**Product:** a millimetre-wave C-frame scanner that measures coating weight on a running sheet.

**Who and why**
- For coating lines that now weigh cut samples. Operators need readings across the sheet while it runs.

**Measuring**
- Scan 800 mm at 250 mm/s; reach any point of a sheet up to 1,100 mm wide.
- Withdraw clear of the sheet for threading and for a zero reading with nothing in the beam.
- Carry up to 15 kg of sensor equipment on the upper arm.
- Accuracy is agreed on the customer's samples at acceptance.

**Fit to the line**
- Sheet, flutter and edge guides fill a band 950 to 1,200 mm above the floor.
- Guides reach 150 mm outside the near edge. Fixed line frames start 350 mm beyond the far edge.
- The machine stands in a 700 mm gap between two conveyors; cables may leave beneath them.
- At most 4 m long including travel, 1.75 m high and 400 kg. Anchored to the floor.
- 230 V single phase, at most 500 W at rated load. The line's operator station holds the servo drive and safety relay.

**Safety**
- At least 120 mm between the moving frame and line parts ahead of and behind it (ISO 13854, arm).
- Push no harder than 500 N while scanning.
- Emergency stop within reach at the closed end.

**Duty and environment**
- 6,000 hours a year, indoors, with coating dust and wiping down.
- Greasing without removing covers.

**Cost and making**
- 25 a year. Mid-priced capital equipment: cost matters, but less than uptime.
- Built by a small metal fabrication and machining shop. No moulds or press tools; one inexpensive die is acceptable.

# The design

**Seeing through the sheet**

I start with the wave, because it sets how steady the C must be. At 122 GHz the wavelength is 2.46 mm. A steel column 417 mm long grows 0.05 mm over 10 K (417 × 12e-6 × 10). The beam crosses that gap twice, so the phase shifts by about 15 degrees. No affordable frame removes this, so the zero reading off the sheet is essential.

The first choice is where the receiver goes. One radio on each arm gives a straight path, but the reference signal must then run through the whole C, over 3 m of coax that also drifts. I put both radios in the upper head, joined by a short coax, and a passive reflector below. The lower tip then needs no power.

The reflector leans 22.5 degrees, so the level sheet throws its own echo away from the receiver. The radios are toed in by 7 degrees each. The price is that the down and up beams cross a sheet at 1,050 mm about 43 mm apart (2 × 177 × tan 7°), which blurs narrow stripes.

**Reach, throat and travel**

The lower tip is 154 mm ahead of the measuring spot. To cross 1,100 mm and then clear the sheet I need 1,254 mm. I give 1,390 mm between buffers and 1,350 mm between limit switches, which leaves 96 mm clear. The column stands 1,418 mm behind the spot. Against the front buffers it is still 148 mm from the edge guides, so an arm is not crushed there.

The arms are S235 tube, 130 × 3 mm. A 15 kg head bends the upper arm 0.17 mm (147 N × 1,418³ / 3EI, with I = 4.0e6 mm⁴). On its own the arm bounces at about 32 Hz. An 80 × 3 tube would bend 0.75 mm and bounce at about half that rate. The head adds only 3.4 N/mm² of stress (147 × 1,418 × 65 / 4.0e6), against a yield of 235; stiffness sets the size. The C is welded in a jig with 6 mm gussets. The electronics box sits beside the arm, so it adds nothing to the tip's length.

**Carrying the C**

Two carriages 750 mm apart run on size 20 profile rails. The head is 672 mm ahead of the front carriage, so its 147 N unloads the rear one by 132 N. The rear carries several hundred newtons, so it stays down. Eight rubber mounts sit between carriages and frame. They take up weld distortion and let the C sway as one piece, with head and reflector together. Retaining bolts stop it lifting.

The guide beam is 180 × 6 tube on three portals of 50 × 3 tube, 1,115 mm apart. At both ends of travel the outer carriage's centre stays inside the outer portal. Welded tube is neither straight nor flat enough for rails, so I weld on seats, stress-relieve the beam, then mill and grind the seats and their shoulders in place.

**Pushing it**

The moving mass is about 175 kg, an estimate to be weighed. At 1 m/s² it needs 175 N plus friction, so a 400 N limit in the drive is enough for scanning. Stopping from 250 mm/s within the 20 mm after a limit switch takes 1.56 m/s², or 273 N for that mass.

I choose a 20 mm ball screw with 20 mm lead. It turns at 750 rpm. With 1,620 mm free and a core of about 17 mm it whirls near 1,230 rpm, so I allow 985. A 10 mm lead would need 1,500 rpm and fails.

A 400 W servo gives 1.27 N m. Coupled directly it would need about 1.4 N m for 400 N. Through a 3:1 planetary gearhead it turns at 2,250 rpm and gives 1.27 × 3 × 0.85 × 2π / 0.02 = 1,017 N rated, and about 3,000 N at its 3.8 N m peak. Two angular contact bearings take the thrust; the far bearing floats.

The drive cannot sit between the rails: there are only 34 mm between the beam and the carriages, and its housing is 60 mm high. It goes on the beam's side, in an extruded 6063 profile, the one die I pay for. Six clamps hold it and an 8 mm pin backs them up. The nut's fin passes a lipped slot to a slider on four track rollers. Two keys push the drive plate along the travel only. The plate floats 1 mm sideways and 1.5 mm vertically, so the rails do not side-load the screw.

The push leaves the slider 71 mm from the screw's axis. At 3,000 N, with rollers 98 mm apart, two of the four pull on their rods with about 1.1 kN each. The rods are held by 2 mm rolled hems, so that needs a pull test.

A runaway drive pressing on the rear rail buffers would send 3,000 N through the front carriage's four rubber mounts. Polyurethane tubes inside the module therefore meet the nut at the same positions as the rail buffers.

**Shapes this shop can make**

At 25 a year, tubes are sawn, plates laser-cut, and drive blocks and fittings milled from 6061. Covers and head are 2 mm DC01, cut and folded. The C's welded tubes cannot be reached inside, so their screws go into blind rivet nuts, and the cover holes are 8 mm for M6 to absorb weld error. The horns are turned, with polystyrene lenses; PTFE windows close the head. Rails, screw, gearhead, motor, rubber mounts, energy chain and enclosure are bought.

**Cables and grease**

The cabinet rides on the C, so the head cable lies still inside the upper arm. In running, only mains, Ethernet and the stop loop flex, in a chain of 75 mm radius, over nine times the thickest cable. A scan out and back takes 6.4 s, which makes 3.4 million cycles a year. Everything leaves through one connector on the beam's front end. Grease lines from the eight guide blocks end at two manifolds between the carriages; a nipple under the slider feeds the ball nut.

**Building it**

Stand first, then the machined beam, rails and blocks. The drive is built on the bench, lowered on to its slack lower clamps and shimmed parallel to the rails. Carriages and rubber mounts follow, then the C is hoisted on. Covers, head, chain and cabinet come next, the cable tray and floor anchors last. Three sprung screws aim the reflector. For service, the hood lifts off and the cabinet door opens.

**Check against the brief**

- Scan of 800 mm at 250 mm/s, 1,100 mm reach: met, with 1,350 mm between switches.
- Withdrawal: met, 96 mm clear of the sheet. The beams also clear the guides, by about 35 mm.
- Band of 950 to 1,200 mm: met. The reflector's high edge is at 927 mm and the lowest screw head at 1,224 mm.
- Gap of 700 mm: met, 632 mm over the feet. The cable tray is longer and passes under the conveyors.
- Size: met, 3,561 mm including travel and 1,546 mm high.
- Mass: 345 kg estimated, to be weighed.
- Payload of 15 kg: the arm takes it, but the head as drawn uses all of it. To be weighed; if it is over, its box and hood need thinner sheet.
- Power: met at rated thrust, with 299 W at the motor's shaft and 40 W for electronics, which leaves 161 W for losses. Short peaks go higher.
- Arm gaps of 120 mm: met, 148 mm at the guides and 176 mm beyond the far edge. Between carriages and rail buffers the gap still closes, and head and reflector pass the guides' band with only 23 to 24 mm; the risk assessment must cover both. Because of these two, and of a drive that ignores its thrust limit, a fence that keeps arms out, also over the conveyors, must go round the whole travel before release, with a gate that stops the drive when opened.
- Push below 500 N: missed in a collision. The steady push is set to 400 N in the drive, to be tested. It is a setting; the motor can push 3,000 N. In a collision the moving mass adds to it: stopped within 20 mm, by 273 N, to 673 N. Padding on the leading faces and a lower setting must be worked out before release, within the arm gaps below 150 mm.
- Emergency stop: missed. The button is on the rear face 1,283 mm up. The fence will put it out of reach, so a second button must go on the outside at that end before release. Where the fence and its gate stand, how the fence crosses the conveyors and how small its openings for the sheet can be must be worked out on drawings of the customer's line; the second button's place follows from that. The model still lacks all three.
- Greasing with covers on: met.
- Duty: to be tested. Ten years is 2,700 million screw turns, so at a constant 400 N the nut needs a dynamic rating of 5.6 kN. Chain cables, gearhead and sealing lips need the same check.
- Dust and wiping down: not shown. Lips, gaskets and filter mats are drawn, but the reflector lies open. How often it must be wiped, and whether the seals stand the customer's cleaner, has to be tested.
- Accuracy: to be tested, with sway on the rubber mounts, drift between zero readings and the split beam as the main doubts.
- Cost: not costed.
- Making: one die, no moulds or press tools. Whether the shop can stress-relieve and grind a 2.5 m beam and roll the hems is still to be asked; if not, that work must go out.

design.py (build123d, millimetres) builds the pieces and their assembly, and ends with product, the parts list, where each made piece names the folder of its shop programs. Part 1 of 4:

FILE: design.py
"""Millimetre-wave C-frame scanner: a C with a sensor head and a reflector traverses a guide beam on a stand.

X is the traverse (the closed end of the C is the rear, +X), Y the sheet's travel (the drive is on the near side, -Y), Z is up.
"""
from itertools import product as grid
from math import cos, radians, sin, sqrt, tan

from build123d import *


UP, DOWN, NEAR, FAR, REAR, FRONT = (0, 0, 1), (0, 0, -1), (0, -1, 0), (0, 1, 0), (1, 0, 0), (-1, 0, 0)
ON_FLOOR, HANGING = (Align.CENTER, Align.CENTER, Align.MIN), (Align.CENTER, Align.CENTER, Align.MAX)
CUT = Mode.SUBTRACT
PITCH = {3: 0.5, 4: 0.7, 5: 0.8, 6: 1, 8: 1.25, 10: 1.5, 12: 1.75}  # ISO metric coarse
CLEAR = {3: 3.4, 4: 4.5, 5: 5.5, 6: 6.6, 8: 9, 10: 11}  # ISO 273 medium
CBORE = {4: 8, 5: 9.5}
CLINCH_HOLE, STANDOFF_HOLE = 5.4, 4.2  # for M4 clinch nuts and M3 standoffs
RIVET_NUT, RIVET_NUT_HEAD, RIVET_NUT_NECK = {5: (7, 12), 6: (9, 13.5)}, 1, 6  # diameter and length as set, by thread
LEAD_IN, SPIGOT_PLAY, BOLT_WASHER_T, WASHER_T = 0.5, 0.04, 1.6, 1
FOAM_T, FOAM_GAP = 6, 4  # closed-cell gaskets, free and as squeezed


def pair(half, middle=0):
    return (middle - half, middle + half)


def seats(way, xs, ys, zs):
    """Places of fasteners on a grid; way is the side on which their heads lie."""
    rows = [v if isinstance(v, (tuple, list)) else (v,) for v in (xs, ys, zs)]
    return [Location(Plane(origin=p, z_dir=way)) for p in grid(*rows)]


def on_each(owners, places):
    return [owner * place for owner in owners for place in places]


def lifted(places, height):
    return [p * Pos(Z=height) for p in places]


def circle_of(r, angles):
    return [(r * cos(radians(a)), r * sin(radians(a))) for a in angles]


# ---------------------------------------------------------------- stand
TUBE, TUBE_WALL, TUBE_R = 50, 3, 5
PORTAL_PITCH, LEG_Y = 1115, 230
PORTAL_X = (-PORTAL_PITCH, 0, PORTAL_PITCH)
LEG_FOOT_Z, STAND_TOP, TIE_Z = 70, 420, 145
LEG_L = STAND_TOP - TUBE / 2 - LEG_FOOT_Z  # on the centre line, to the mitre
CROSS_L, LONG_L = 2 * LEG_Y - TUBE, PORTAL_PITCH - TUBE
VENT_D = 8  # vents of the closed tubes
PAD_L, PAD_W, PAD_T = 130, 150, 6
INSERT_RIM, INSERT_DEPTH = 5, 30
FOOT_R, FOOT_LUG_R, FOOT_LUG_AT, FOOT_T, FOOT_STEM, FOOT_H = 36, 26, 60, 7, 12, 125
TRAY_X, TRAY_Y, TRAY_W, TRAY_H, TRAY_WIRE, TRAY_MESH = -1056, (-600, 400), 60, 50, 4, 100

LEGS = [Pos(x, y, LEG_FOOT_Z) * Rot(Z=180 * (y > 0)) for x, y in grid(PORTAL_X, pair(LEG_Y))]
FEET = [leg * Pos(Z=-LEG_FOOT_Z) for leg in LEGS]
PADS = [Pos(x, 0, STAND_TOP) for x in PORTAL_X]
PAD_HOLES = seats(DOWN, pair(45), pair(50), 0)
BEAM_BOLTS = on_each(PADS, PAD_HOLES)
LONG_MEMBERS = [Pos(x, y, TIE_Z) * Rot(Z=180 * (x > 0)) for x, y in grid(pair(PORTAL_PITCH / 2), pair(LEG_Y))]
TRAY_AT = Pos(TRAY_X, 0, TIE_Z + TUBE / 2)
TRAY_SCREWS = seats(UP, TRAY_X, pair(LEG_Y), TIE_Z + TUBE / 2 + TRAY_WIRE)
TRAY_NUTS = lifted(TRAY_SCREWS, -TRAY_WIRE)

# ---------------------------------------------------------------- guide beam and rails
BEAM, BEAM_WALL, BEAM_R, BEAM_L, END_T = 180, 6, 20, 2492, 4
BEAM_Z = STAND_TOP + PAD_T + BEAM / 2
BEAM_AT = Pos(0, 0, BEAM_Z)
SEAT_W, SEAT_T, SHOULDER_W, SHOULDER_H = 30, 4, 8, 3  # each rail lies against a shoulder on its inner side
RAIL_Y, RAIL_L, RAIL_W, RAIL_H, RAIL_PITCH, RAIL_GRIP = 55, 2490, 20, 17.5, 60, 9  # size 20 profile rail
RAIL_Z = BEAM_Z + BEAM / 2 + SEAT_T
RAIL_HOLE_X = [RAIL_PITCH * (k - 20.5) for k in range(42)]
RAILS = [Pos(0, y, RAIL_Z) for y in pair(RAIL_Y)]
SEAT_RELIEF = (3, 0.5)  # clears the wheel's and the rail's corner
SEAT_L = 1230  # two lengths under each rail, so that the router's table takes one
RAIL_SEATS = [Pos(x, y, RAIL_Z) * Rot(Z=180 * (y > 0)) for y, x in grid(pair(RAIL_Y), pair((RAIL_L - SEAT_L) / 2))]
RAIL_HOLES = seats(UP, RAIL_HOLE_X, 0, RAIL_GRIP)
RAIL_SCREWS = on_each(RAILS, RAIL_HOLES[1:-1])
BLOCK_L, BLOCK_W, BLOCK_H, BLOCK_LIFT = 77.5, 44, 30, 4.6  # size 20 narrow block
BLOCK_HOLES = seats(UP, pair(18), pair(16), BLOCK_H)
FITTING_L, FITTING_Z = 14, BLOCK_H - 6  # push-in fitting for a grease line
STOP_L, STOP_W, STOP_H, STOP_SKIRT, STOP_HOLE_X = 24, 30, 12, 6, 9
BUFFER_L, BUFFER_W, BUFFER_H = 15, 28, 10
STOP_X = RAIL_HOLE_X[-1] - STOP_HOLE_X
STOPS = [Pos(s * STOP_X, y, RAIL_Z + RAIL_H) * Rot(Z=180 * (s < 0)) for s, y in grid((-1, 1), pair(RAIL_Y))]
STOP_HOLE = seats(UP, STOP_HOLE_X, 0, STOP_H - 5.5)
BUFFER_AT = Pos(-BUFFER_L / 2, 0, STOP_H - BUFFER_H / 2)
PORT_D = 32  # cable holes with grommets
NEAR_PORT = seats(NEAR, 860, -BEAM / 2, 562)
FAR_PORT = seats(FAR, 900, BEAM / 2, 505)
SPARE_HOLES = seats(NEAR, (577, 669), -BEAM / 2, 573)
TIE_MOUNT_Z = 455
TIE_MOUNTS = seats(NEAR, [724 - 213 * k for k in range(9)], -BEAM / 2, TIE_MOUNT_Z)
FRONT_END_AT = Pos(-BEAM_L / 2 - END_T, 0, BEAM_Z)
HAND_HOLE, INLET_PLATE, INLET_PLATE_T = (120, 96), (156, 120), 4  # the connector is wired on its plate, outside the beam
INLET_CUTOUT, INLET_FLANGE, INLET_DEPTH = (86, 35), (113, 43), 29  # 16 B bulkhead housing
INLET_AT = FRONT_END_AT * Pos(-INLET_PLATE_T)
INLET_HOLES = seats(FRONT, -4, pair(51.5), pair(16))
INLET_PLATE_SCREWS = on_each([INLET_AT], seats(FRONT, 0, pair(69), pair(45)))
EARTH_PORT, EARTH_PORT_D = on_each([INLET_AT], seats(FRONT, 0, -25, 36)), 8
END_PLUG_AT, END_PLUG_D = (0, -20), 20

# ---------------------------------------------------------------- carriages
CARRIAGE_X = (40, 790)
MOUNT_L, MOUNT_W, MOUNT_T, BASE_W, BASE_T = 260, 210, 10, 160, 10
RUBBER_D, RUBBER_H, RUBBER_STUD = 40, 30, 23
BASE_GRIP = 4.5  # under the heads in the counterbores
BASE_Z = RAIL_Z + BLOCK_H
LOWER_PLATE_Z = BASE_Z + BASE_T
UPPER_PLATE_Z = LOWER_PLATE_Z + MOUNT_T + RUBBER_H
BASES, LOWER_PLATES, UPPER_PLATES = ([Pos(x, 0, z) for x in CARRIAGE_X] for z in (BASE_Z, LOWER_PLATE_Z, UPPER_PLATE_Z))
BASE_BLOCKS = [Pos(x, y, -BLOCK_H) * Rot(Z=180 * (x > 0)) for x, y in grid(pair(88), pair(RAIL_Y))]
BASE_HOLES = lifted(on_each(BASE_BLOCKS, BLOCK_HOLES), BASE_GRIP)
PLATE_HOLES = seats(UP, pair(40), pair(25), MOUNT_T)
MOUNT_HOLES = seats(UP, pair(82), pair(84), MOUNT_T)
RETAINER_HOLES = seats(UP, 0, pair(92), MOUNT_T)  # their bolts are set finger-tight, and keep the frame from lifting
TONGUE_X, TONGUE_Y = (-65, MOUNT_L / 2), -222  # on the front base
TONGUE_HOLE, TONGUE_HOLE_D = seats(UP, 3, -180, BASE_T), 12
MANIFOLD_L, MANIFOLD_W, MANIFOLD_H, NIPPLE_Z, NIPPLE_Y = 16, 62, 16, -9, (-22.5, -7.5, 7.5, 22.5)  # one nipple for each guide block
MANIFOLDS = [base * Rot(Z=a) * Pos(MOUNT_L / 2) for base, a in zip(BASES, (0, 180))]  # they face the room between the carriages
MANIFOLD_HOLES = seats(UP, -MANIFOLD_L / 2, pair(15), BASE_GRIP)
MANIFOLD_SCREWS = on_each(MANIFOLDS, MANIFOLD_HOLES)
STRIKER_L, STRIKER_H, STRIKER_T = 156, 20, 6  # takes the buffers' blow in place of the guide blocks' end caps
STRIKERS = [base * Rot(Z=a) * Pos(MOUNT_L / 2, 0, BASE_T - STRIKER_H / 2) for base, a in zip(BASES, (180, 0))]
STRIKER_HOLES = seats(REAR, STRIKER_T, pair(10, -RAIL_Y) + pair(10, RAIL_Y), (STRIKER_H - BASE_T) / 2)
STRIKER_SCREWS = on_each(STRIKERS, STRIKER_HOLES)
TRAVEL = (-1110, 280)  # from buffer to buffer; the limit switches trip 20 short of each
SCAN_WIDTH, SCAN_SPEED = 800, 250  # mm, mm/s

# ---------------------------------------------------------------- linear module; its pieces have their origins on the screw's axis
AXIS_Y, AXIS_Z = -135, 525
PROFILE_X = (-1150, 468)
PROFILE_L = PROFILE_X[1] - PROFILE_X[0]
SHIM_T = 1  # chosen at each pair of clamps to bring the module parallel to the rails
PROFILE_Y, PROFILE_H = (-42, -BEAM / 2 - SHIM_T - AXIS_Y), 56
ROOM_R, ROOM_H, SLOT_H = 30, 47, 16
PORT_Y, PORT_Z = 27, 22
GROOVE_Y, GROOVE_DEPTH = (34, 39), 4
ROD_D, ROD_Y, ROD_Z = 10, -40, 18
ROD_HEM, ROD_HEM_Z, REBATE_Y, REBATE_Z = 2, 16.5, -31.5, 20.5  # the hem is rolled on to the rod, and the rollers run in the rebate
LIP_Y, LIP_Z, LIP_BEAD, LIP_T, LIP_KNEE_Z, LIP_BLADE, LIP_PLAY = -32.5, 10.6, 2.6, 0.8, 6.2, 11, 0.4
CLAMP_L, CLAMP_W, CLAMP_H, CLAMP_X = 70, 23, 16, (-990, -378, 234)
CLAMP_LIP, CLAMP_HEEL, CLAMP_RELIEF = 3, 3, 0.5
SCREW_D, SCREW_LEAD, GEAR_RATIO = 20, 20, 3
HOUSING_W, HOUSING_H, HOUSING_R = 86, 60, 3
BEARING_BLOCK_L, HOUSING_L, FLANGE_T, IDLER_T, PILOT_H = 26, 56, 8, 18, 8
NUT_BUFFER_D, NUT_BUFFER_BORE, NUT_BUFFER_L, NUT_BUFFER_SINK, NUT_BUFFER_SEAT = 36, 22, 82, 6, 35.6  # they stop the drive itself
BLOCK_EAR, CHAMBER_X, IDLER_SEAT, IDLER_ROOM = 8, 10, 11, 14.5
FIXED_BEARING, FLOAT_BEARING = (15, 32, 9), (12, 28, 8)  # 7002 and 6001
SHOULDER_T, SHOULDER_D, CHAMBER_D, REGISTER_D, REGISTER_H = 4, 27, 44, 48, 3
BEARING_SHIM_T, LOCK_NUT_H = 0.5, 8.5  # the shim is chosen so that the housing clamps the outer rings
GEAR_D, GEAR_L, GEAR_PILOT, GEAR_PCD, GEAR_SHAFT, GEAR_SHAFT_L, ADAPTER_L = 40, 34, 26, 34, 10, 26, 28
MOTOR, MOTOR_L, MOTOR_FLANGE_T, MOTOR_PILOT, MOTOR_PCD, MOTOR_SHAFT, MOTOR_SHAFT_L = 60, 125, 7, 50, 70, 14, 30  # 60 mm servo flange
MOTOR_PLUG_Z, MOTOR_PLUG_END, MOTOR_SEAM = 39, 170, 96
COUPLING_D, COUPLING_L, COUPLING_GRIP = 30, 35, 11
SHAFT_KEY, SHAFT_KEY_L, SHAFT_KEY_SINK, HUB_KEYWAY = 3, 10, 1.8, 1.4  # DIN 6885 for a shaft of 10
NUT_D, NUT_FLANGE_D, NUT_FLAT, NUT_FLANGE_T, NUT_PCD = 36, 58, 44, 10, 47  # DIN 69051 form B
NUT_BLOCK_L, NUT_BLOCK_R, NUT_SEAT_D, NUT_BLOCK_OFFSET = 50, 29, 36.1, -9
FIN_T, FIN_SINK, FIN_ROOT_Y, FIN_NOSE_R, FIN_ANGLE = 10, 3, -30, 2.5, 14
SLIDER_L, SLIDER_H, SLIDER_Y = 164, 124, (-65, -49)
ROLLER_D, ROLLER_W, ROLLER_REACH, ROLLER_HUB = 35, 15.9, 20.65, 24  # track roller LFR 5201-10
ROLLER_X, BUSH_THROW, BUSH_HEAD = (-54, 44), 1, 3  # eccentric bushes set the rollers on the rods without play
GREASE_WAY = 3
KEY_X, KEY_W, KEY_T, KEY_L, KEY_SINK = (-17, 56), 8, 14, 114, 3
# The drive plate hangs on the carriage and stands off the slider. The keys push it along X only: it floats on its
# shoulder screws in Y and Z, so that the rails put no side load on the module
FLOAT_Y, FLOAT_Z, KEY_PLAY, SHOULDER_SCREW_D = 1, 1.5, 0.1, 6
DRIVE_PLATE_T, DRIVE_PLATE_LOW, BAR_W, BAR_T = 10, -68, 35, 20
DRIVE_PLATE_Y = (SLIDER_Y[0] - FLOAT_Y - DRIVE_PLATE_T, SLIDER_Y[0] - FLOAT_Y)
DRIVE_PLATE_TOP = BASE_Z - BAR_T - AXIS_Z


def on_axis(x):
    return Pos(x, AXIS_Y, AXIS_Z)


PROFILE_AT = BEARING_BLOCK_AT = on_axis(PROFILE_X[1])
IDLER_AT = on_axis(PROFILE_X[0])
HOUSING_AT = BEARING_BLOCK_AT * Pos(BEARING_BLOCK_L)
FLANGE_AT = HOUSING_AT * Pos(HOUSING_L)
GEAR_AT = FLANGE_AT * Pos(FLANGE_T)
MOTOR_AT = GEAR_AT * Pos(GEAR_L + ADAPTER_L)
COUPLING_AT = GEAR_AT * Pos(COUPLING_GRIP - GEAR_SHAFT_L - COUPLING_L)
SHAFT_KEY_AT = COUPLING_AT * Pos(SHAFT_KEY_L / 2, 0, GEAR_SHAFT / 2 - SHAFT_KEY_SINK)
PLUG_D, HOUSING_PLUGS = 12, seats(DOWN, (20, 43), 0, -HOUSING_H / 2)  # over the coupling's clamp screws
SLIDER_AT = on_axis(78)
NUT_BLOCK_AT = SLIDER_AT * Pos(NUT_BLOCK_OFFSET)
NUT_AT = NUT_BLOCK_AT * Pos(NUT_BLOCK_L / 2)
NUT_BUFFERS = [IDLER_AT * Pos(PILOT_H - NUT_BUFFER_SINK), BEARING_BLOCK_AT * Pos(NUT_BUFFER_SINK - PILOT_H - NUT_BUFFER_L)]
ALONG_X = Rot(Y=90)
FIXED_BEARINGS = [BEARING_BLOCK_AT * Pos(SHOULDER_T + k * FIXED_BEARING[2]) * ALONG_X for k in range(2)]
FLOAT_BEARING_AT = IDLER_AT * Pos(-1 - FLOAT_BEARING[2]) * ALONG_X
LOCK_NUT_AT = FIXED_BEARINGS[1] * Pos(Z=FIXED_BEARING[2])
CLAMPS = [on_axis(x) * Pos(0, PROFILE_Y[1], s * PROFILE_H / 2) * Rot(Y=180 * (s < 0)) for s, x in grid((1, -1), CLAMP_X)]
SHIMS = [on_axis(x) * Pos(Y=PROFILE_Y[1]) for x in CLAMP_X]
CLAMP_HOLES = seats(NEAR, (-22, 0, 22), -CLAMP_W, CLAMP_H / 2)
CLAMP_SCREWS = on_each(CLAMPS, CLAMP_HOLES)
DOWEL_D, DOWEL_L, DOWEL_PLAY, DOWEL_SLOT_DEPTH = 8, 12, 0.1, 6  # locates the module and backs up its clamps
DOWEL_AT = seats(NEAR, 400, BEAM_WALL - BEAM / 2, AXIS_Z)
BEARING_BLOCK_SCREWS = on_each([BEARING_BLOCK_AT], seats(REAR, BLOCK_EAR, pair(PORT_Y), pair(PORT_Z)))
IDLER_SCREWS = on_each([IDLER_AT], seats(FRONT, -8, pair(PORT_Y), pair(PORT_Z)))
HOUSING_SCREWS = on_each([HOUSING_AT], seats(REAR, 20, pair(31), pair(6.5)))
FLANGE_SCREWS = on_each([FLANGE_AT], seats(REAR, FLANGE_T, pair(36), pair(22)))
GEAR_SCREWS = [GEAR_AT * seats(FRONT, -FLANGE_T - REGISTER_H, y, z)[0] for y, z in circle_of(GEAR_PCD / 2, range(45, 360, 90))]
MOTOR_SCREWS = [MOTOR_AT * seats(REAR, MOTOR_FLANGE_T, y, z)[0] for y, z in circle_of(MOTOR_PCD / 2, range(45, 360, 90))]
NUT_SCREWS = [NUT_AT * seats(REAR, NUT_FLANGE_T, y, z)[0] for y, z in circle_of(NUT_PCD / 2, (-45, 0, 45, 135, 180, 225))]
FIN_SCREWS = on_each([NUT_BLOCK_AT], seats(NEAR, pair(12), SLIDER_Y[0] + KEY_SINK + 5.5, 0))
FIN_WAY = on_each([NUT_BLOCK_AT], seats(FAR, 0, SLIDER_Y[1] - FIN_SINK, 0))
NUT_NIPPLE = on_each([NUT_BLOCK_AT], seats(DOWN, 0, sum(SLIDER_Y) / 2, -SLIDER_H / 2))
ROLLERS = [SLIDER_AT * Pos(x, ROD_Y, z) * Rot(X=-90) for x, z in grid(ROLLER_X, pair(ROD_Z + ROLLER_REACH))]
ROLLER_SCREWS = [roller * Pos(BUSH_THROW, 0, ROLLER_W / 2 + BUSH_HEAD) for roller in ROLLERS]
KEYS = [SLIDER_AT * Pos(x, SLIDER_Y[0] + KEY_SINK - KEY_T / 2) for x in KEY_X]
KEY_HOLES = seats(NEAR, 0, -KEY_T / 2, pair(52))
DRIVE_PLATE_SCREWS = on_each([SLIDER_AT], seats(NEAR, (-71, -38, 1, 34), DRIVE_PLATE_Y[0] - FLOAT_Y, pair(45)))
BAR_L = TONGUE_X[1] - TONGUE_X[0]
BAR_AT = BASES[0] * Pos(sum(TONGUE_X) / 2, TONGUE_Y + BAR_W / 2, -BAR_T / 2)
BAR_SCREWS = on_each([SLIDER_AT], seats(UP, (-66, -22, 22, 66), sum(DRIVE_PLATE_Y) / 2, BASE_Z + BASE_GRIP + WASHER_T - AXIS_Z))
BAR_PIN_D, BAR_PIN_L = 4, 40  # drilled through tongue, bar and plate once these are set
BAR_PINS = on_each([SLIDER_AT], seats(UP, pair(44), sum(DRIVE_PLATE_Y) / 2, BASE_Z + BASE_T - BAR_PIN_L - AXIS_Z))

# ---------------------------------------------------------------- limit switches
SWITCH_X, SWITCH_Y, SWITCH_Z, SWITCH_L, SWITCH_W = (-1168, 346), -140, 592, 70, 30
SWITCHES = [Pos(x, SWITCH_Y, SWITCH_Z) for x in SWITCH_X]  # origin on the axis of the sensing head
SWITCH_HOLES = seats(NEAR, (36, 56), -SWITCH_W / 2, 2)
SWITCH_BRACKET_T, SWITCH_STEP_Z, SWITCH_FOOT_Z = 4, -14, -39
SWITCH_BRACKET_HOLES = seats(NEAR, (40, 66), -BEAM / 2 - SWITCH_BRACKET_T - SWITCH_Y, -31)
SWITCH_BRACKET_SCREWS = on_each(SWITCHES, SWITCH_BRACKET_HOLES)
FLAG_L, FLAG_W, FLAG_H = 164, 16, 30
FLAG_AT = Pos(4, SWITCH_Y, BASE_Z - FLAG_H / 2)
FLAG_SCREWS = seats(UP, (-10, 35), SWITCH_Y, BASE_Z + BASE_GRIP)

# ---------------------------------------------------------------- C-frame and covers
ARM, ARM_WALL, ARM_R = 130, 3, 6  # tube under the covers
SKIN_T, SKIN_R, SEAM, COVER_HOLE = 2, 2, 1, 8
CAP_T, BRACKET_T = 3, 3
C_LOW = UPPER_PLATE_Z + MOUNT_T
C_TOP, C_REAR, THROAT_X, LOWER_TIP, UPPER_TIP, SEAM_Z = 1377, 1335, 786, -786, -740, 826
C_SIDE = ARM / 2 + SKIN_T
LOWER_ARM_L, UPPER_ARM_L = C_REAR - ARM - LOWER_TIP - CAP_T, C_REAR - ARM - UPPER_TIP
REAR_COLUMN_L, FRONT_COLUMN_L = C_TOP - C_LOW - SKIN_R - 2 * CAP_T, C_TOP - C_LOW - 2 * ARM
LOWER_ARM_AT, UPPER_ARM_AT = Pos(C_REAR - ARM, 0, C_LOW + ARM / 2), Pos(C_REAR - ARM, 0, C_TOP - ARM / 2)
REAR_COLUMN_AT, FRONT_COLUMN_AT = Pos(C_REAR - ARM / 2, 0, C_LOW + CAP_T), Pos(THROAT_X + ARM / 2, 0, C_LOW + ARM)
CAPS = [LOWER_ARM_AT * Pos(-LOWER_ARM_L), UPPER_ARM_AT * Pos(-UPPER_ARM_L), REAR_COLUMN_AT * Rot(Y=-90), REAR_COLUMN_AT * Pos(Z=REAR_COLUMN_L) * Rot(Y=90)]
GUSSET, GUSSET_T = 100, 6
GUSSETS = [Pos(x, 0, z) * Rot(Y=a) for x, z, a in ((THROAT_X + ARM, C_LOW + ARM, 0), (THROAT_X + ARM, C_TOP - ARM, 90), (C_REAR - ARM, C_TOP - ARM, 180), (C_REAR - ARM, C_LOW + ARM, 270))]
LOWER_COVER_AT, UPPER_COVER_AT, REAR_COVER_AT = Pos(C_REAR, 0, C_LOW), Pos(C_REAR, 0, C_TOP), Pos(C_REAR, 0, C_LOW)
COVER_INSET, TIP_SCREW_X = 17, -240
UPPER_COVER_XZ = [*grid([TIP_SCREW_X], (1291, 1336)), *grid((THROAT_X + COVER_INSET, C_REAR - COVER_INSET), (SEAM_Z + COVER_INSET, C_TOP - COVER_INSET))]
LOWER_COVER_XZ = list(grid((TIP_SCREW_X, 1060), [C_LOW + ARM / 2]))
UPPER_COVER_SCREWS = [seats(way, x, way[1] * C_SIDE, z)[0] for way in (NEAR, FAR) for x, z in UPPER_COVER_XZ]
LOWER_COVER_SCREWS = [seats(way, x, way[1] * C_SIDE, z)[0] for way in (NEAR, FAR) for x, z in LOWER_COVER_XZ]
TOP_SCREWS = seats(UP, (-247, -197, 1035, 1085), pair(40), C_TOP + SKIN_T)
REAR_COVER_SCREWS = seats(REAR, C_REAR + SKIN_T, pair(40), (722, 835, 1255, C_TOP - COVER_INSET))
BUTTON_Z = 1283
BUTTON_AT = seats(REAR, C_REAR + SKIN_T, 0, BUTTON_Z)
BUTTON_HOLE, BUTTON_ROOM, BUTTON_DEPTH, BUTTON_NECK = 22.3, 36, 45, 14  # 22 mm control device, IEC 60947-5-1
COLUMN_PORT = seats(FAR, 1245, ARM / 2, C_TOP - ARM / 2)
CABINET_PORT = seats(FAR, 1000, ARM / 2, C_TOP - ARM / 2)
PORT_ROOM = 44
SPACER_D, SPACER_L = 16, 15

# ---------------------------------------------------------------- head and reflector
HEAD_X, HEAD_L, HEAD_Y, HEAD_TOP, HEAD_FLANGE = -632, 276, (-232, 78), 1472, 24
HEAD_LOW = C_TOP - ARM - SPACER_L - SKIN_T
HEAD_H = HEAD_TOP - HEAD_LOW
HEAD_AT = Pos(HEAD_X, 0, HEAD_LOW)
COVER_TIP = HEAD_X + HEAD_L / 2 + SEAM
HOOD_SCREWS = seats(NEAR, HEAD_X + HEAD_L / 2 - 14, HEAD_Y[0], pair(90, HEAD_LOW + HEAD_H / 2) + (HEAD_LOW + HEAD_H / 2,)) + seats(UP, HEAD_X + HEAD_L / 2 - 14, (-200, -80, 40), HEAD_TOP)
TRAY_BOLTS = seats(DOWN, pair(80, HEAD_X), pair(40), HEAD_LOW)
BOX_H, BOX_DEPTH, LID_FLANGE, LID_PLAY = 314, 151, 26, 0.5
BOX_Y = ARM / 2 + SPACER_L
FACING_FAR = Location(Plane(origin=(0, 0, 0), x_dir=FRONT, z_dir=FAR))
BOX_AT = Pos(HEAD_X, BOX_Y, HEAD_LOW - 1 + BOX_H / 2) * FACING_FAR
LID_AT = BOX_AT * Pos(Z=BOX_DEPTH + FOAM_GAP + SKIN_T) * Rot(Y=180)
TRAY_SIDE_AT, TRAY_SIDE_RIM, TRAY_LIP = HEAD_AT * Pos(Y=BOX_Y - FOAM_GAP), 25, 16
COLLAR_AT, COLLAR_W, COLLAR_GRIP = Pos(HEAD_X + HEAD_L / 2 - SKIN_T, 0, C_TOP - ARM / 2), 8, 2
BOX_BOLTS = seats(FAR, pair(80, HEAD_X), BOX_Y + SKIN_T, pair(40, C_TOP - ARM / 2))
LID_SCREWS = on_each([BOX_AT], [p for way in (FRONT, REAR) for p in seats(way, way[0] * (HEAD_L / 2 + LID_PLAY + SKIN_T), pair(60), BOX_DEPTH - 10)])
HEAD_PORT = seats(FAR, HEAD_X, ARM / 2, C_TOP - ARM / 2)
RADIO_PORT = seats(FAR, HEAD_X - 90, BOX_Y + SKIN_T, 1405)
BOX_PORTS = RADIO_PORT + lifted(HEAD_PORT, SPACER_L + SKIN_T)
BOARD_L, BOARD_W, BOARD_T, BOARD_R, BOARD_HOLE_D, STANDOFF_L = 110, 80, 1.6, 3, 3.2, 8
BOARD_AT = Pos(HEAD_X, BOX_Y + STANDOFF_L, 1425) * FACING_FAR
BOARD_HOLE_XY = list(grid(pair(BOARD_L / 2 - 5), pair(BOARD_W / 2 - 5)))
BOARD_SOCKETS = {"host": (0, -31), "transmitter": (30, -31), "receiver": (-30, -31)}
STANDOFFS = [BOARD_AT * Pos(x, y, -STANDOFF_L) for x, y in BOARD_HOLE_XY]
TILT, REFLECTOR_Z, REFLECTOR_L, REFLECTOR_W, REFLECTOR_T = 22.5, 873, 250, 280, 4
TOE_IN, RADIO_DISTANCE = 7, 480  # both beams meet at the reflector's middle
REFLECTOR_AT = Pos(HEAD_X, 0, REFLECTOR_Z) * Rot(X=TILT)
RADIO_BRACKETS = [Pos(HEAD_X, 0, REFLECTOR_Z) * Rot(Y=a) * Pos(0, -RADIO_DISTANCE * sin(radians(TILT)), RADIO_DISTANCE * cos(radians(TILT))) for a in pair(TOE_IN)]
RADIO_BRACKET_W, RADIO_BRACKET_R, RADIO_FOOT_H, RADIO_FOOT_T, RADIO_ROOT_Z = 80, 10.5, 104, 12, (-4, 20)
RADIO_SEAT_L, RADIO_SEAT_T = 64, 8
RADIO_LEG_Y = RADIO_DISTANCE * sin(radians(TILT)) - ARM / 2
RADIO_BRACKET_HOLES = seats(NEAR, pair(33), RADIO_LEG_Y - RADIO_FOOT_T, pair(42))
HORNS = [b * Rot(X=TILT) for b in RADIO_BRACKETS]
HORN_D, HORN_L, HORN_MOUTH, HORN_THROAT, HORN_CONE, HORN_PILOT, HORN_PILOT_H = 54, 62, 48, 12, 54, 18, 2.5
LENS_SEAT_D, LENS_SEAT, LENS_D, LENS_RIM, LENS_SAG = 50, 3, 49.9, 5, 9  # focuses the horn's beam to a spot of about 25
LENS_R = (LENS_D ** 2 / 4 + LENS_SAG ** 2) / (2 * LENS_SAG)
RADIO, RADIO_H, RADIO_PLUG, LO_SOCKET_X = 56, 24, 12, 19
RADIOS = [HORNS[0], HORNS[1] * Rot(Z=180)]  # their LO sockets lie toward each other
RADIO_HOLES = seats(UP, pair(14), pair(14), RADIO_SEAT_T + RADIO_H)
WINDOW_D, WINDOW_BORE, WINDOW_T, RING_T = 84, 58, 2, 4
WINDOW_RISE = HEAD_LOW + SKIN_T - REFLECTOR_Z
WINDOWS = [Pos(HEAD_X + WINDOW_RISE * tan(radians(a)), -WINDOW_RISE * tan(radians(TILT)) / cos(radians(a)), HEAD_LOW + SKIN_T) for a in pair(TOE_IN)]
WINDOW_HOLES = [seats(DOWN, x, y, -SKIN_T)[0] for x, y in circle_of(35.5, (90, 210, 330))]
WEDGE_T, WEDGE_GAP, WEDGE_FOOT, WEDGE_HOOK, WEDGE_NOTCH = 12, 3, 6, 42, 13
WEDGES = [Pos(x, 0, C_LOW + ARM + SKIN_T) for x in pair(112, HEAD_X)]
WEDGE_HOLES = seats(UP, 0, (-42, 14), WEDGE_FOOT)
ADJUSTERS = [REFLECTOR_AT * Pos(x, y) for x, y in ((-112, -18), (-112, 45), (112, 45))]
SPRING_D, SPRING_WIRE, SPRING_POCKET, SPRING_FREE = 7.4, 1, 9, 16
SPRING_L = SPRING_POCKET + WEDGE_GAP

# ---------------------------------------------------------------- cabinet on the far side of the C
CABINET_L, CABINET_H, CABINET_DEPTH, CABINET_T = 500, 400, 200, 1.5  # a stock wall enclosure
BODY_DEPTH, RIM_INSET, DOOR_DEPTH, DOOR_GASKET_T, DOOR_GASKET_GAP = 180, 18, 16, 5, 3.5
CABINET_X, CABINET_Z = 1075, 1150
CABINET_AT = Pos(CABINET_X, C_SIDE, CABINET_Z)
CABINET_SIDES = [CABINET_AT * Rot(Y=a) * Pos(CABINET_L / 2) for a in (0, 180)]
HINGE_X, HINGE_Y, HINGE_Z, HINGE_PIN, HINGE_PIN_L, DOOR_SWING = 6 - CABINET_L / 2, CABINET_DEPTH - 9, (-150, 130), 5, 10, 105
LOCK_AT, LOCK_BARREL, LOCK_CAM_L = CABINET_AT * seats(FAR, CABINET_L / 2 - 40, CABINET_DEPTH, 0)[0], 14, 32
FILTER, FILTER_T, FILTER_DEPTH, FILTER_CUTOUT, FILTER_YZ = 148, 20, 12, 124, (98, -61)
FAN, FAN_T, FAN_BORE, FAN_HUB, FAN_PITCH, FAN_BLADES, GUARD_WIRE = 119, 25, 116, 44, 105, 7, 1.6
FAN_HOLES = seats(FRONT, -FILTER_DEPTH - FAN_T, pair(FAN_PITCH / 2, FILTER_YZ[0]), pair(FAN_PITCH / 2, FILTER_YZ[1]))
FAN_AT = seats(FRONT, -FILTER_DEPTH, *FILTER_YZ)[0]
FILTER_HOLES = seats(FRONT, -CABINET_T, pair(68, FILTER_YZ[0]), pair(68, FILTER_YZ[1]))
PANEL_L, PANEL_H, PANEL_T, PANEL_LIFT = 390, 300, 2, 16
PANEL_Y = C_SIDE + PANEL_LIFT
PANEL_AT = Pos(1070, PANEL_Y, 1130)
PANEL_SCREWS = seats(FAR, (890, 1250), PANEL_Y + PANEL_T, (1000, 1260))
CABINET_BOLTS = seats(FAR, pair(215, CABINET_X), C_SIDE + CABINET_T, pair(140, CABINET_Z))
DIN_L, DIN_W, DIN_H, DIN_ROWS = 330, 35, 7.5, (1070, 1210)  # top-hat rail, EN 60715
DIN_RAILS = [Pos(1070, PANEL_Y + PANEL_T, z) for z in DIN_ROWS]
DIN_HOLES = seats(FAR, pair(155), 1, 0)
DIN_UNITS = {"Processing unit": (1030, 1, (200, 90, 110)), "Network switch": (1170, 1, (30, 85, 110)),  # x, row, size
             "Power supply": (1000, 0, (40, 105, 110)), "Circuit breaker": (1060, 0, (36, 70, 85)), "Main switch": (1115, 0, (45, 70, 75)), "Terminal block": (1185, 0, (62, 50, 55))}
HANDLE_AT = seats(FAR, DIN_UNITS["Main switch"][0], C_SIDE + CABINET_DEPTH, DIN_ROWS[0])[0]
HANDLE_PLATE, HANDLE_PLATE_T, HANDLE_SOCKET, SWITCH_SHAFT, SWITCH_SHAFT_SHORT = 64, 8, 18, 5, 8
HANDLE_HOLES = seats(UP, 0, pair(24), HANDLE_PLATE_T)
EARTH_D, EARTH_L, EARTH_NUT_H, LUG_T, LUG_L, LUG_RISE = 5, 16, 5, 0.8, 20, 3
EARTH_POINTS = {  # the stud's foot, and the sheet that it stands in; the enclosure comes with its two
    "Mounting panel": (Pos(1245, PANEL_Y, 1135) * FACING_FAR, PANEL_T),
    "Front end plate": (FRONT_END_AT * Location(Plane(origin=(END_T, 20, 72), x_dir=NEAR, z_dir=FRONT)), END_T),
    "Cabinet shell": (Pos(1130, 200, CABINET_Z - CABINET_H / 2), CABINET_T),
    "Cabinet door": (Location(Plane(origin=(905, C_SIDE + CABINET_DEPTH, 1080), x_dir=UP, z_dir=NEAR)), CABINET_T)}
EARTH_STUDS = [at for at, _ in EARTH_POINTS.values()]
LUGS = [at * Pos(Z=sheet + EARTH_NUT_H) for at, sheet in EARTH_POINTS.values()]
GLANDS = seats(DOWN, 1240, (126, 156, 186), CABINET_Z - CABINET_H / 2)

# ---------------------------------------------------------------- energy chain and trough
CHAIN_Y, CHAIN_W, CHAIN_H, CHAIN_WALL, CHAIN_R, CHAIN_PITCH = 156, 60, 28, 1.5, 75, 30
CHAIN_LEG = (TRAVEL[1] - TRAVEL[0]) / 2 + CHAIN_PITCH
CHAIN_FIXED_X, CHAIN_BEND_X, CHAIN_MOVING_X, CHAIN_EAR = 780, -100, 1190, 8  # ends and bend
CHAIN_CABLES, CHAIN_LANE, CHAIN_GRIP = (6, 7, 8), 15, 8  # stop loop, Ethernet, mains
TROUGH_X, TROUGH_W, TROUGH_Z, TROUGH_WALLS = (-800, 1000), 124, 467, (75, 35)
TROUGH_AT = Pos(sum(TROUGH_X) / 2, BEAM / 2, TROUGH_Z)
TROUGH_SCREWS = seats(FAR, [sum(TROUGH_X) / 2 + 425 * k for k in range(-2, 3)], BEAM / 2 + SKIN_T, 525)
CHAIN_LOW = TROUGH_Z + SKIN_T + CHAIN_H / 2
CHAIN_TOP = CHAIN_LOW + 2 * CHAIN_R
CHAIN_AT = Pos(CHAIN_BEND_X, CHAIN_Y, CHAIN_LOW)
# The bracket is a shelf under the upper run, which stays level and hangs free for one CHAIN_LEG at the most
CHAIN_BRACKET_X, CHAIN_BRACKET_WALL = (CHAIN_BEND_X - TRAVEL[0] / 2 + CHAIN_PITCH, CHAIN_MOVING_X), 20
CHAIN_BRACKET_AT = Pos(0, MOUNT_W / 2, CHAIN_TOP - CHAIN_H / 2 - BRACKET_T)
CHAIN_BRACKET_SCREWS = on_each(LOWER_PLATES[1:], seats(FAR, (-110, -40, 40, 110), MOUNT_W / 2 + BRACKET_T, MOUNT_T / 2))
CHAIN_SCREWS = seats(DOWN, CHAIN_FIXED_X - 12, pair(37, CHAIN_Y), TROUGH_Z) + seats(DOWN, CHAIN_MOVING_X - 12, pair(37, CHAIN_Y), CHAIN_BRACKET_AT.position.Z)

# ---------------------------------------------------------------- rivet nuts in the C's tubes, by thread
COVER_SCREWS, SPACER_BOLTS = UPPER_COVER_SCREWS + LOWER_COVER_SCREWS, TRAY_BOLTS + BOX_BOLTS
RADIO_BRACKET_SCREWS, WEDGE_SCREWS = on_each(RADIO_BRACKETS, RADIO_BRACKET_HOLES), on_each(WEDGES, WEDGE_HOLES)
FRAME_NUTS = {
    5: lifted(TOP_SCREWS, -SKIN_T) + lifted(RADIO_BRACKET_SCREWS, -RADIO_FOOT_T) + lifted(WEDGE_SCREWS, -WEDGE_FOOT - SKIN_T),
    6: lifted(COVER_SCREWS + REAR_COVER_SCREWS, -SKIN_T) + lifted(SPACER_BOLTS, -SKIN_T - SPACER_L) + lifted(CABINET_BOLTS, -CABINET_T - SKIN_T)}


# ================================================================ features
def seen_from(origin, places):
    """Places of the product in the coordinates of the piece that stands at origin."""
    return [origin.inverse() * p for p in places]


def block(x, y, z, mode=Mode.ADD):
    with Locations((sum(x) / 2, sum(y) / 2, sum(z) / 2)):
        Box(abs(x[1] - x[0]), abs(y[1] - y[0]), abs(z[1] - z[0]), mode=mode)


def prism(sketch, plane, start, end, mode=Mode.ADD):
    extrude(plane.offset(start) * sketch, amount=end - start, dir=plane.z_dir, mode=mode)


def drill(places, d, below, above=0):
    """Holes on the axes of fasteners, from above their seats to below them."""
    with Locations(*[p * Pos(Z=above) for p in places]):
        Cylinder(d / 2, above + below, align=HANGING, mode=CUT)


def tap(places, m, length):
    """Blind threads for screws of that length: two pitches deeper than the tip, and drilled three more."""
    drill(places, m, length + 2 * PITCH[m])
    drill(places, m - PITCH[m], length + 5 * PITCH[m])


def counterbore(places, m, below, above=40):
    drill(places, CLEAR[m], below)
    drill(places, CBORE[m], 0, above)


def countersink(places, m, below):
    """For ISO 10642 heads."""
    drill(places, CLEAR[m], below)
    with Locations(*places):
        Cone(0, 1.125 * m, 1.125 * m, align=HANGING, mode=CUT)


def rivet_nut_holes(places, m):
    d = RIVET_NUT[m][0]
    drill(places, d, RIVET_NUT_NECK)
    with Locations(*places):
        Cone(d / 2, d / 2 + RIVET_NUT_HEAD, RIVET_NUT_HEAD, align=HANGING, mode=CUT)


def earth_hole(origin, piece):
    drill(seen_from(origin, [EARTH_POINTS[piece][0]]), EARTH_D, 0, EARTH_L)


def turned(points, plane=Plane.XY, mode=Mode.ADD):
    """A body of revolution about the plane's normal, from (diameter, height) points."""
    with BuildSketch(Plane(plane.origin, plane.x_dir, -plane.y_dir)) as half:
        Polygon(*[(d / 2, z) for d, z in points], align=None)
    revolve(half.sketch, Axis(plane.origin, plane.z_dir), mode=mode)


def rounded(w, h, r, at=(0, 0)):
    with BuildSketch() as s, Locations(at):
        RectangleRounded(w, h, r) if r else Rectangle(w, h)
    return s.sketch


def outline(*points):
    with BuildSketch() as s:
        Polygon(*points, align=None)
    return s.sketch


def flatted(r, across):
    with BuildSketch() as s:
        Circle(r)
        Rectangle(2 * r + 2, across, mode=Mode.INTERSECT)
    return s.sketch


def slots(centres, length, width, angle=0):
    with BuildSketch() as s, Locations(*centres):
        SlotOverall(length, width, rotation=angle)
    return s.sketch


def hexagon(across):
    with BuildSketch() as s:
        RegularPolygon(across / 2, 6, major_radius=False)
    return s.sketch


def frame_of(outer, inner):
    with BuildSketch() as s:
        add(outer)
        add(inner, mode=CUT)
    return s.sketch


def square_tube(size, wall, r):
    with BuildSketch() as s:
        RectangleRounded(size, size, r)
        RectangleRounded(size - 2 * wall, size - 2 * wall, r - wall, mode=CUT)
    return s.sketch


def round_corners(sketch, points, r):
    fillet([sketch.vertices().sort_by_distance((*p, 0))[0] for p in points], r)


def folded(points, t, r):
    """Section of a sheet of thickness t that lies to the left of the line through points, bent with inside radius r."""
    line = [Vector(*p) for p in points]
    ways = [(b - a).normalized() for a, b in zip(line, line[1:])]
    left = [Vector(-w.Y, w.X) for w in ways]
    other = [line[0] + left[0] * t, *(p + (a + b) * (t / (1 + a.dot(b))) for p, a, b in zip(line[1:], left, left[1:])), line[-1] + left[-1] * t]
    with BuildSketch() as s:
        Polygon(*line, *other[::-1], align=None)
        for k in range(1, len(ways)):
            inside, outside = (other[k], line[k]) if ways[k - 1].cross(ways[k]).Z > 0 else (line[k], other[k])
            round_corners(s, [(inside.X, inside.Y)], r)
            round_corners(s, [(outside.X, outside.Y)], r + t)
    return s.sketch


def channel(width, depth, t):
    return folded([(-width / 2, depth), (-width / 2, 0), (width / 2, 0), (width / 2, depth)], t, t)


def pan(length, width, depth, t):
    """A sheet on z = 0 with four walls folded up, its corners lapped and relieved; the welds that close them are left out"""
    relief, gap = 3 * t, 0.2
    prism(channel(length, depth, t), Plane.XZ, *pair(width / 2 - relief))
    prism(channel(width, depth, t), Plane.YZ, *pair(length / 2 - relief))
    for s in (-1, 1):
        block((s * length / 2, s * (length / 2 - t)), pair(width / 2), (relief, depth))
        block(pair(length / 2 - t - gap), (s * width / 2, s * (width / 2 - t)), (relief, depth))


# ================================================================ stand
def make_leg():
    with BuildPart() as p:
        prism(square_tube(TUBE, TUBE_WALL, TUBE_R), Plane.XY, 0, LEG_L + TUBE)
        split(bisect_by=Plane((0, 0, LEG_L), z_dir=(0, 1, 1)), keep=Keep.BOTTOM)
    return p.part


def make_top_cross_member():
    with BuildPart() as p:
        prism(square_tube(TUBE, TUBE_WALL, TUBE_R), Plane.XZ, *pair(LEG_Y + TUBE))
        for s in (-1, 1):
            split(bisect_by=Plane((0, s * LEG_Y, 0), z_dir=(0, s, -1)), keep=Keep.BOTTOM)
    return p.part


def make_lower_cross_member():
    with BuildPart() as p:
        prism(square_tube(TUBE, TUBE_WALL, TUBE_R), Plane.XZ, *pair(CROSS_L / 2))
        drill(seats(DOWN, 0, 0, -TUBE / 2), VENT_D, 2 * TUBE_WALL)
    return p.part


def long_member(tray):
    with BuildPart() as p:
        prism(square_tube(TUBE, TUBE_WALL, TUBE_R), Plane.YZ, *pair(LONG_L / 2))
        drill(seats(DOWN, 0, 0, -TUBE / 2), VENT_D, 2 * TUBE_WALL)
        if tray:
            rivet_nut_holes(seen_from(LONG_MEMBERS[0], TRAY_NUTS[:1]), 6)
    return p.part


def make_front_long_member():
    return long_member(tray=True)


def make_rear_long_member():
    return long_member(tray=False)


def make_beam_pad():
    with BuildPart() as p:
        prism(rounded(PAD_L, PAD_W, 6), Plane.XY, 0, PAD_T)
        drill(PAD_HOLES, 9, PAD_T)  # play for the welded stand
    return p.part


# ================================================================ guide beam
def make_guide_beam():
    with BuildPart() as p:
        prism(square_tube(BEAM, BEAM_WALL, BEAM_R), Plane.YZ, *pair(BEAM_L / 2))
        drill(seen_from(BEAM_AT, BEAM_BOLTS), 6, 20)
        drill(seen_from(BEAM_AT, on_each(RAILS, RAIL_HOLES) + SWITCH_BRACKET_SCREWS), 5, 25)
        drill(seen_from(BEAM_AT, CLAMP_SCREWS), 5, 35)
        drill(seen_from(BEAM_AT, TROUGH_SCREWS), 6, 12)
        drill(seen_from(BEAM_AT, TIE_MOUNTS + SPARE_HOLES), 4, 10)
        drill(seen_from(BEAM_AT, NEAR_PORT + FAR_PORT), PORT_D, 10)
        drill(seen_from(BEAM_AT, DOWEL_AT), DOWEL_D, 0, DOWEL_L)
    return p.part


def make_rail_seat():
    """Welded on as thick bar, and milled on the stress-relieved beam; all seats and shoulders are then ground in one set-up."""
    inner = RAIL_W / 2 + SHOULDER_W
    with BuildPart() as p:
        block(pair(SEAT_L / 2), (inner - SEAT_W, inner), (-SEAT_T, 0))
        block(pair(SEAT_L / 2), (RAIL_W / 2, inner), (0, SHOULDER_H))
        block(pair(SEAT_L / 2), (RAIL_W / 2 - SEAT_RELIEF[0], RAIL_W / 2), (-SEAT_RELIEF[1], 0), CUT)
        drill(seen_from(RAIL_SEATS[0], on_each(RAILS[:1], RAIL_HOLES)), 5, 25)
    return p.part


def beam_end():
    return rounded(BEAM - 4, BEAM - 4, BEAM_R - 2)


def make_front_end_plate():
    with BuildPart() as p:
        prism(beam_end(), Plane.YZ, 0, END_T)
        prism(rounded(*HAND_HOLE, 12), Plane.YZ, 0, END_T, CUT)
        drill(seen_from(FRONT_END_AT, INLET_PLATE_SCREWS), 5, INLET_PLATE_T + END_T)
        earth_hole(FRONT_END_AT, "Front end plate")
    return p.part


def make_connector_plate():
    with BuildPart() as p:
        prism(rounded(*INLET_PLATE, 8), Plane.YZ, 0, INLET_PLATE_T)
        prism(rounded(*INLET_CUTOUT, 3), Plane.YZ, 0, INLET_PLATE_T, CUT)
        drill(INLET_HOLES, 4, 12)
        drill(seen_from(INLET_AT, INLET_PLATE_SCREWS), 6, INLET_PLATE_T)
        drill(seen_from(INLET_AT, EARTH_PORT), EARTH_PORT_D, INLET_PLATE_T)
    return p.part


def make_rear_end_plate():
    with BuildPart() as p:
        prism(beam_end(), Plane.YZ, 0, END_T)
        drill(seats(REAR, END_T, *END_PLUG_AT), END_PLUG_D, END_T)  # vent
    return p.part


def make_stop_block():
    """A saddle on the rail's end, with a spigot in the rail's last counterbore; the origin is on the rail, under its front face."""
    with BuildPart() as p:
        prism(rounded(STOP_L, STOP_W, 2, (STOP_L / 2, 0)), Plane.XY, -STOP_SKIRT, STOP_H)
        block((0, STOP_L), pair(RAIL_W / 2 + 0.1), (-STOP_SKIRT, 0), CUT)
        with Locations((STOP_HOLE_X, 0)):
            Cylinder(CBORE[5] / 2 - 0.05, STOP_SKIRT, align=HANGING)
        counterbore(STOP_HOLE, 5, 20)
    return p.part


def make_buffer():
    with BuildPart() as p:
        Box(BUFFER_L, BUFFER_W, BUFFER_H)
    return p.part

# ================================================================ linear module
def profile_section():
    front, back = PROFILE_Y
    with BuildSketch() as s:
        add(rounded(back - REBATE_Y, PROFILE_H, 1, ((back + REBATE_Y) / 2, 0)))
        add(rounded(-front, 2 * REBATE_Z, 0, (front / 2, 0)))
        for side in (-1, 1):
            with Locations((ROD_Y, side * ROD_Z)):
                Circle(ROD_D / 2 + ROD_HEM)
                Circle(ROD_D / 2, mode=CUT)
            rebate = [(REBATE_Y, REBATE_Z), (REBATE_Y, PROFILE_H), (ROD_Y - ROD_D, PROFILE_H), (ROD_Y - ROD_D, ROD_HEM_Z), (ROD_Y, ROD_HEM_Z), (ROD_Y, REBATE_Z)]
            add(outline(*[(y, side * z) for y, z in rebate[::side]]), mode=CUT)
            with Locations((LIP_Y, side * LIP_Z)):
                Circle((LIP_BEAD + LIP_PLAY) / 2, mode=CUT)
            add(rounded(GROOVE_Y[1] - GROOVE_Y[0], 2 * GROOVE_DEPTH, 0.4, (sum(GROOVE_Y) / 2, side * PROFILE_H / 2)), mode=CUT)
            for y in (-18, 0, 18):
                add(rounded(4, 1, 0.4, (y, side * PROFILE_H / 2)), mode=CUT)
        add(flatted(ROOM_R, ROOM_H), mode=CUT)
        add(rounded(20, SLOT_H, 0, (front + 9, 0)), mode=CUT)
        add(rounded(LIP_T + 2 * LIP_PLAY, 2 * LIP_Z, 0, (LIP_Y, 0)), mode=CUT)
        add(rounded(6, 34, 2, (36.5, 0)), mode=CUT)
    return s.sketch


def dowel_slot():
    """Open below, with a flared mouth: the module is lowered over the thrust dowel."""
    x, half, low = (PROFILE_AT.inverse() * DOWEL_AT[0]).position.X, (DOWEL_D + DOWEL_PLAY) / 2, -PROFILE_H / 2
    with BuildSketch() as s:
        add(slots([(x, low / 2 + 1)], 2 * half - low, 2 * half, 90))
        add(outline((x - half, low + 4), (x - 3 * half, low - 12), (x + 3 * half, low - 12), (x + half, low + 4)))
    return s.sketch


def make_module_profile():
    with BuildPart() as p:
        prism(profile_section(), Plane.YZ, -PROFILE_L, 0)
        tap(seen_from(PROFILE_AT, BEARING_BLOCK_SCREWS + IDLER_SCREWS), 5, 20)
        prism(dowel_slot(), Plane.XZ, -PROFILE_Y[1], DOWEL_SLOT_DEPTH - PROFILE_Y[1], CUT)
    return p.part


def make_module_clamp():
    """A toe clamp: it rocks on its heel, so that its lip in the groove draws the profile against the beam."""
    lip = GROOVE_Y[1] - PROFILE_Y[1]
    with BuildPart() as p:
        prism(rounded(CLAMP_L, CLAMP_W, 2, (0, -CLAMP_W / 2)), Plane.XY, -CLAMP_LIP, CLAMP_H)
        block(pair(CLAMP_L), (-CLAMP_W, lip - 4.5), (-CLAMP_LIP, 0), CUT)
        block(pair(CLAMP_L), (lip, 0), (-CLAMP_LIP, 0), CUT)
        block(pair(CLAMP_L), (-CLAMP_RELIEF, 0), (0, CLAMP_H - CLAMP_HEEL), CUT)
        drill(CLAMP_HOLES, CLEAR[5], CLAMP_W)
    return p.part


def make_module_shim():
    """Slides in over the slackened clamp screws."""
    with BuildPart() as p:
        prism(rounded(CLAMP_L, PROFILE_H + 2 * CLAMP_H, 2), Plane.XZ, -SHIM_T, 0)
        prism(slots(grid([-10], pair((PROFILE_H + CLAMP_H) / 2)), CLAMP_L, CLEAR[5]), Plane.XZ, -SHIM_T, 0, CUT)
    return p.part


def profile_pilot():
    """Its play lets the nut centre the bearing: each end is tightened with the slider run up to it."""
    return flatted(ROOM_R - 0.4, ROOM_H - 0.8)


def buffer_seat(way):
    """In the end of a pilot that points this way along X."""
    mouth, floor = way * PILOT_H, way * (PILOT_H - NUT_BUFFER_SINK)
    turned([(0, floor), (NUT_BUFFER_SEAT, floor), (NUT_BUFFER_SEAT, mouth - way * LEAD_IN), (NUT_BUFFER_SEAT + 2 * LEAD_IN, mouth), (0, mouth)], Plane.YZ, CUT)


def make_nut_buffer():
    with BuildPart() as p:
        turned([(NUT_BUFFER_BORE, 0), (NUT_BUFFER_D, 0), (NUT_BUFFER_D, NUT_BUFFER_L), (NUT_BUFFER_BORE, NUT_BUFFER_L)], Plane.YZ)
    return p.part


def spigot(bore, length):
    d = bore - SPIGOT_PLAY
    turned([(0, -length), (d - 2 * LEAD_IN, -length), (d, LEAD_IN - length), (d, 0), (0, 0)], Plane.YZ)


def housing_outline():
    return rounded(HOUSING_W, HOUSING_H, HOUSING_R)


def make_bearing_block():
    bore = FIXED_BEARING[1]
    with BuildPart() as p:
        prism(housing_outline(), Plane.YZ, 0, BEARING_BLOCK_L)
        prism(profile_pilot(), Plane.YZ, -PILOT_H, 0)
        chamfer(p.edges().group_by(Axis.X)[0], LEAD_IN)
        for sy, sz in grid((-1, 1), (-1, 1)):  # corner reliefs for the screw heads
            prism(rounded(40, 40, 5.5, (sy * (PORT_Y + 14.5), sz * (PORT_Z + 14.5))), Plane.YZ, BLOCK_EAR, BEARING_BLOCK_L, CUT)
        turned([(0, -PILOT_H), (SHOULDER_D, -PILOT_H), (SHOULDER_D, SHOULDER_T), (bore, SHOULDER_T), (bore, BEARING_BLOCK_L - LEAD_IN),
                (bore + 2 * LEAD_IN, BEARING_BLOCK_L), (0, BEARING_BLOCK_L)], Plane.YZ, CUT)
        buffer_seat(-1)
        drill(seen_from(BEARING_BLOCK_AT, BEARING_BLOCK_SCREWS), 6, 12)
        tap(seen_from(BEARING_BLOCK_AT, HOUSING_SCREWS), 5, 30)
    return p.part


def make_coupling_housing():
    """Its spigot clamps the outer rings of the fixed bearings."""
    reach = BEARING_BLOCK_L - SHOULDER_T - 2 * FIXED_BEARING[2] - BEARING_SHIM_T
    with BuildPart() as p:
        prism(housing_outline(), Plane.YZ, 0, HOUSING_L)
        spigot(FIXED_BEARING[1], reach)
        turned([(0, -reach), (SHOULDER_D, -reach), (SHOULDER_D, CHAMBER_X), (CHAMBER_D, CHAMBER_X), (CHAMBER_D, HOUSING_L - REGISTER_H - 1), (REGISTER_D, HOUSING_L - REGISTER_H - 1),
                (REGISTER_D, HOUSING_L - LEAD_IN), (REGISTER_D + 2 * LEAD_IN, HOUSING_L), (0, HOUSING_L)], Plane.YZ, CUT)
        counterbore(seen_from(HOUSING_AT, HOUSING_SCREWS), 5, 20)
        tap(seen_from(HOUSING_AT, FLANGE_SCREWS), 5, 20)
        drill(HOUSING_PLUGS, PLUG_D, 16)
    return p.part


def make_gearhead_flange():
    with BuildPart() as p:
        prism(housing_outline(), Plane.YZ, 0, FLANGE_T)
        spigot(REGISTER_D, REGISTER_H)
        turned([(0, -REGISTER_H), (GEAR_PILOT, -REGISTER_H), (GEAR_PILOT, FLANGE_T - LEAD_IN), (GEAR_PILOT + 2 * LEAD_IN, FLANGE_T), (0, FLANGE_T)], Plane.YZ, CUT)
        drill(seen_from(FLANGE_AT, FLANGE_SCREWS), CLEAR[5], 12)
        drill(seen_from(FLANGE_AT, GEAR_SCREWS), CLEAR[4], 12)
    return p.part


def make_idler_plate():
    """Closes the profile's front end; the floating bearing slides in its bore."""
    bore, mouth = FLOAT_BEARING[1], PILOT_H - NUT_BUFFER_SINK
    with BuildPart() as p:
        prism(housing_outline(), Plane.YZ, -IDLER_T, 0)
        prism(profile_pilot(), Plane.YZ, 0, PILOT_H)
        chamfer(p.edges().group_by(Axis.X)[-1], LEAD_IN)
        buffer_seat(1)
        turned([(0, -IDLER_ROOM), (22, -IDLER_ROOM), (22, -IDLER_SEAT), (bore, -IDLER_SEAT), (bore, mouth - LEAD_IN), (bore + 2 * LEAD_IN, mouth), (0, mouth)], Plane.YZ, CUT)
        drill(seen_from(IDLER_AT, IDLER_SCREWS), 6, 12)
        drill(seen_from(IDLER_AT, IDLER_SCREWS), 10, 0, IDLER_T)
    return p.part


def fin_plan(play=0):
    """Boat-shaped, so that it parts the lips gradually."""
    nose, half = FIN_NOSE_R + play, FIN_T / 2 + play
    point = NUT_BLOCK_L / 2 - FIN_NOSE_R + nose / sin(radians(FIN_ANGLE))
    shoulder = point - half / tan(radians(FIN_ANGLE))
    with BuildSketch() as s:
        Polygon((point, 0), (shoulder, half), (-shoulder, half), (-point, 0), (-shoulder, -half), (shoulder, -half), align=None)
        round_corners(s, grid(pair(point), [0]), nose)
        round_corners(s, grid(pair(shoulder), pair(half)), 2 * FIN_T + play)
    return s.sketch


def make_nut_block():
    """Carries the ball nut; its fin reaches through the profile's slot into the slider."""
    tip, bore = SLIDER_Y[1] - FIN_SINK, NUT_SEAT_D
    with BuildSketch() as section:
        add(flatted(NUT_BLOCK_R, NUT_FLAT))
        add(rounded(-tip, FIN_T, 0, (tip / 2, 0)))
        round_corners(section, grid([-NUT_BLOCK_R], pair(FIN_T / 2)), 6.5)
    with BuildPart() as p:
        prism(section.sketch, Plane.YZ, *pair(NUT_BLOCK_L / 2))
        block(pair(NUT_BLOCK_L), (tip, FIN_ROOT_Y), pair(NUT_FLAT), CUT)
        prism(fin_plan(), Plane.XZ, -FIN_ROOT_Y, -tip)
        turned([(0, -NUT_BLOCK_L / 2), (bore, -NUT_BLOCK_L / 2), (bore, NUT_BLOCK_L / 2 - LEAD_IN), (bore + 2 * LEAD_IN, NUT_BLOCK_L / 2), (0, NUT_BLOCK_L / 2)], Plane.YZ, CUT)
        tap(seen_from(NUT_BLOCK_AT, NUT_SCREWS), 6, 20)
        tap(seen_from(NUT_BLOCK_AT, FIN_SCREWS), 5, 16)
        drill(seen_from(NUT_BLOCK_AT, FIN_WAY), GREASE_WAY, 0, -tip)
    return p.part
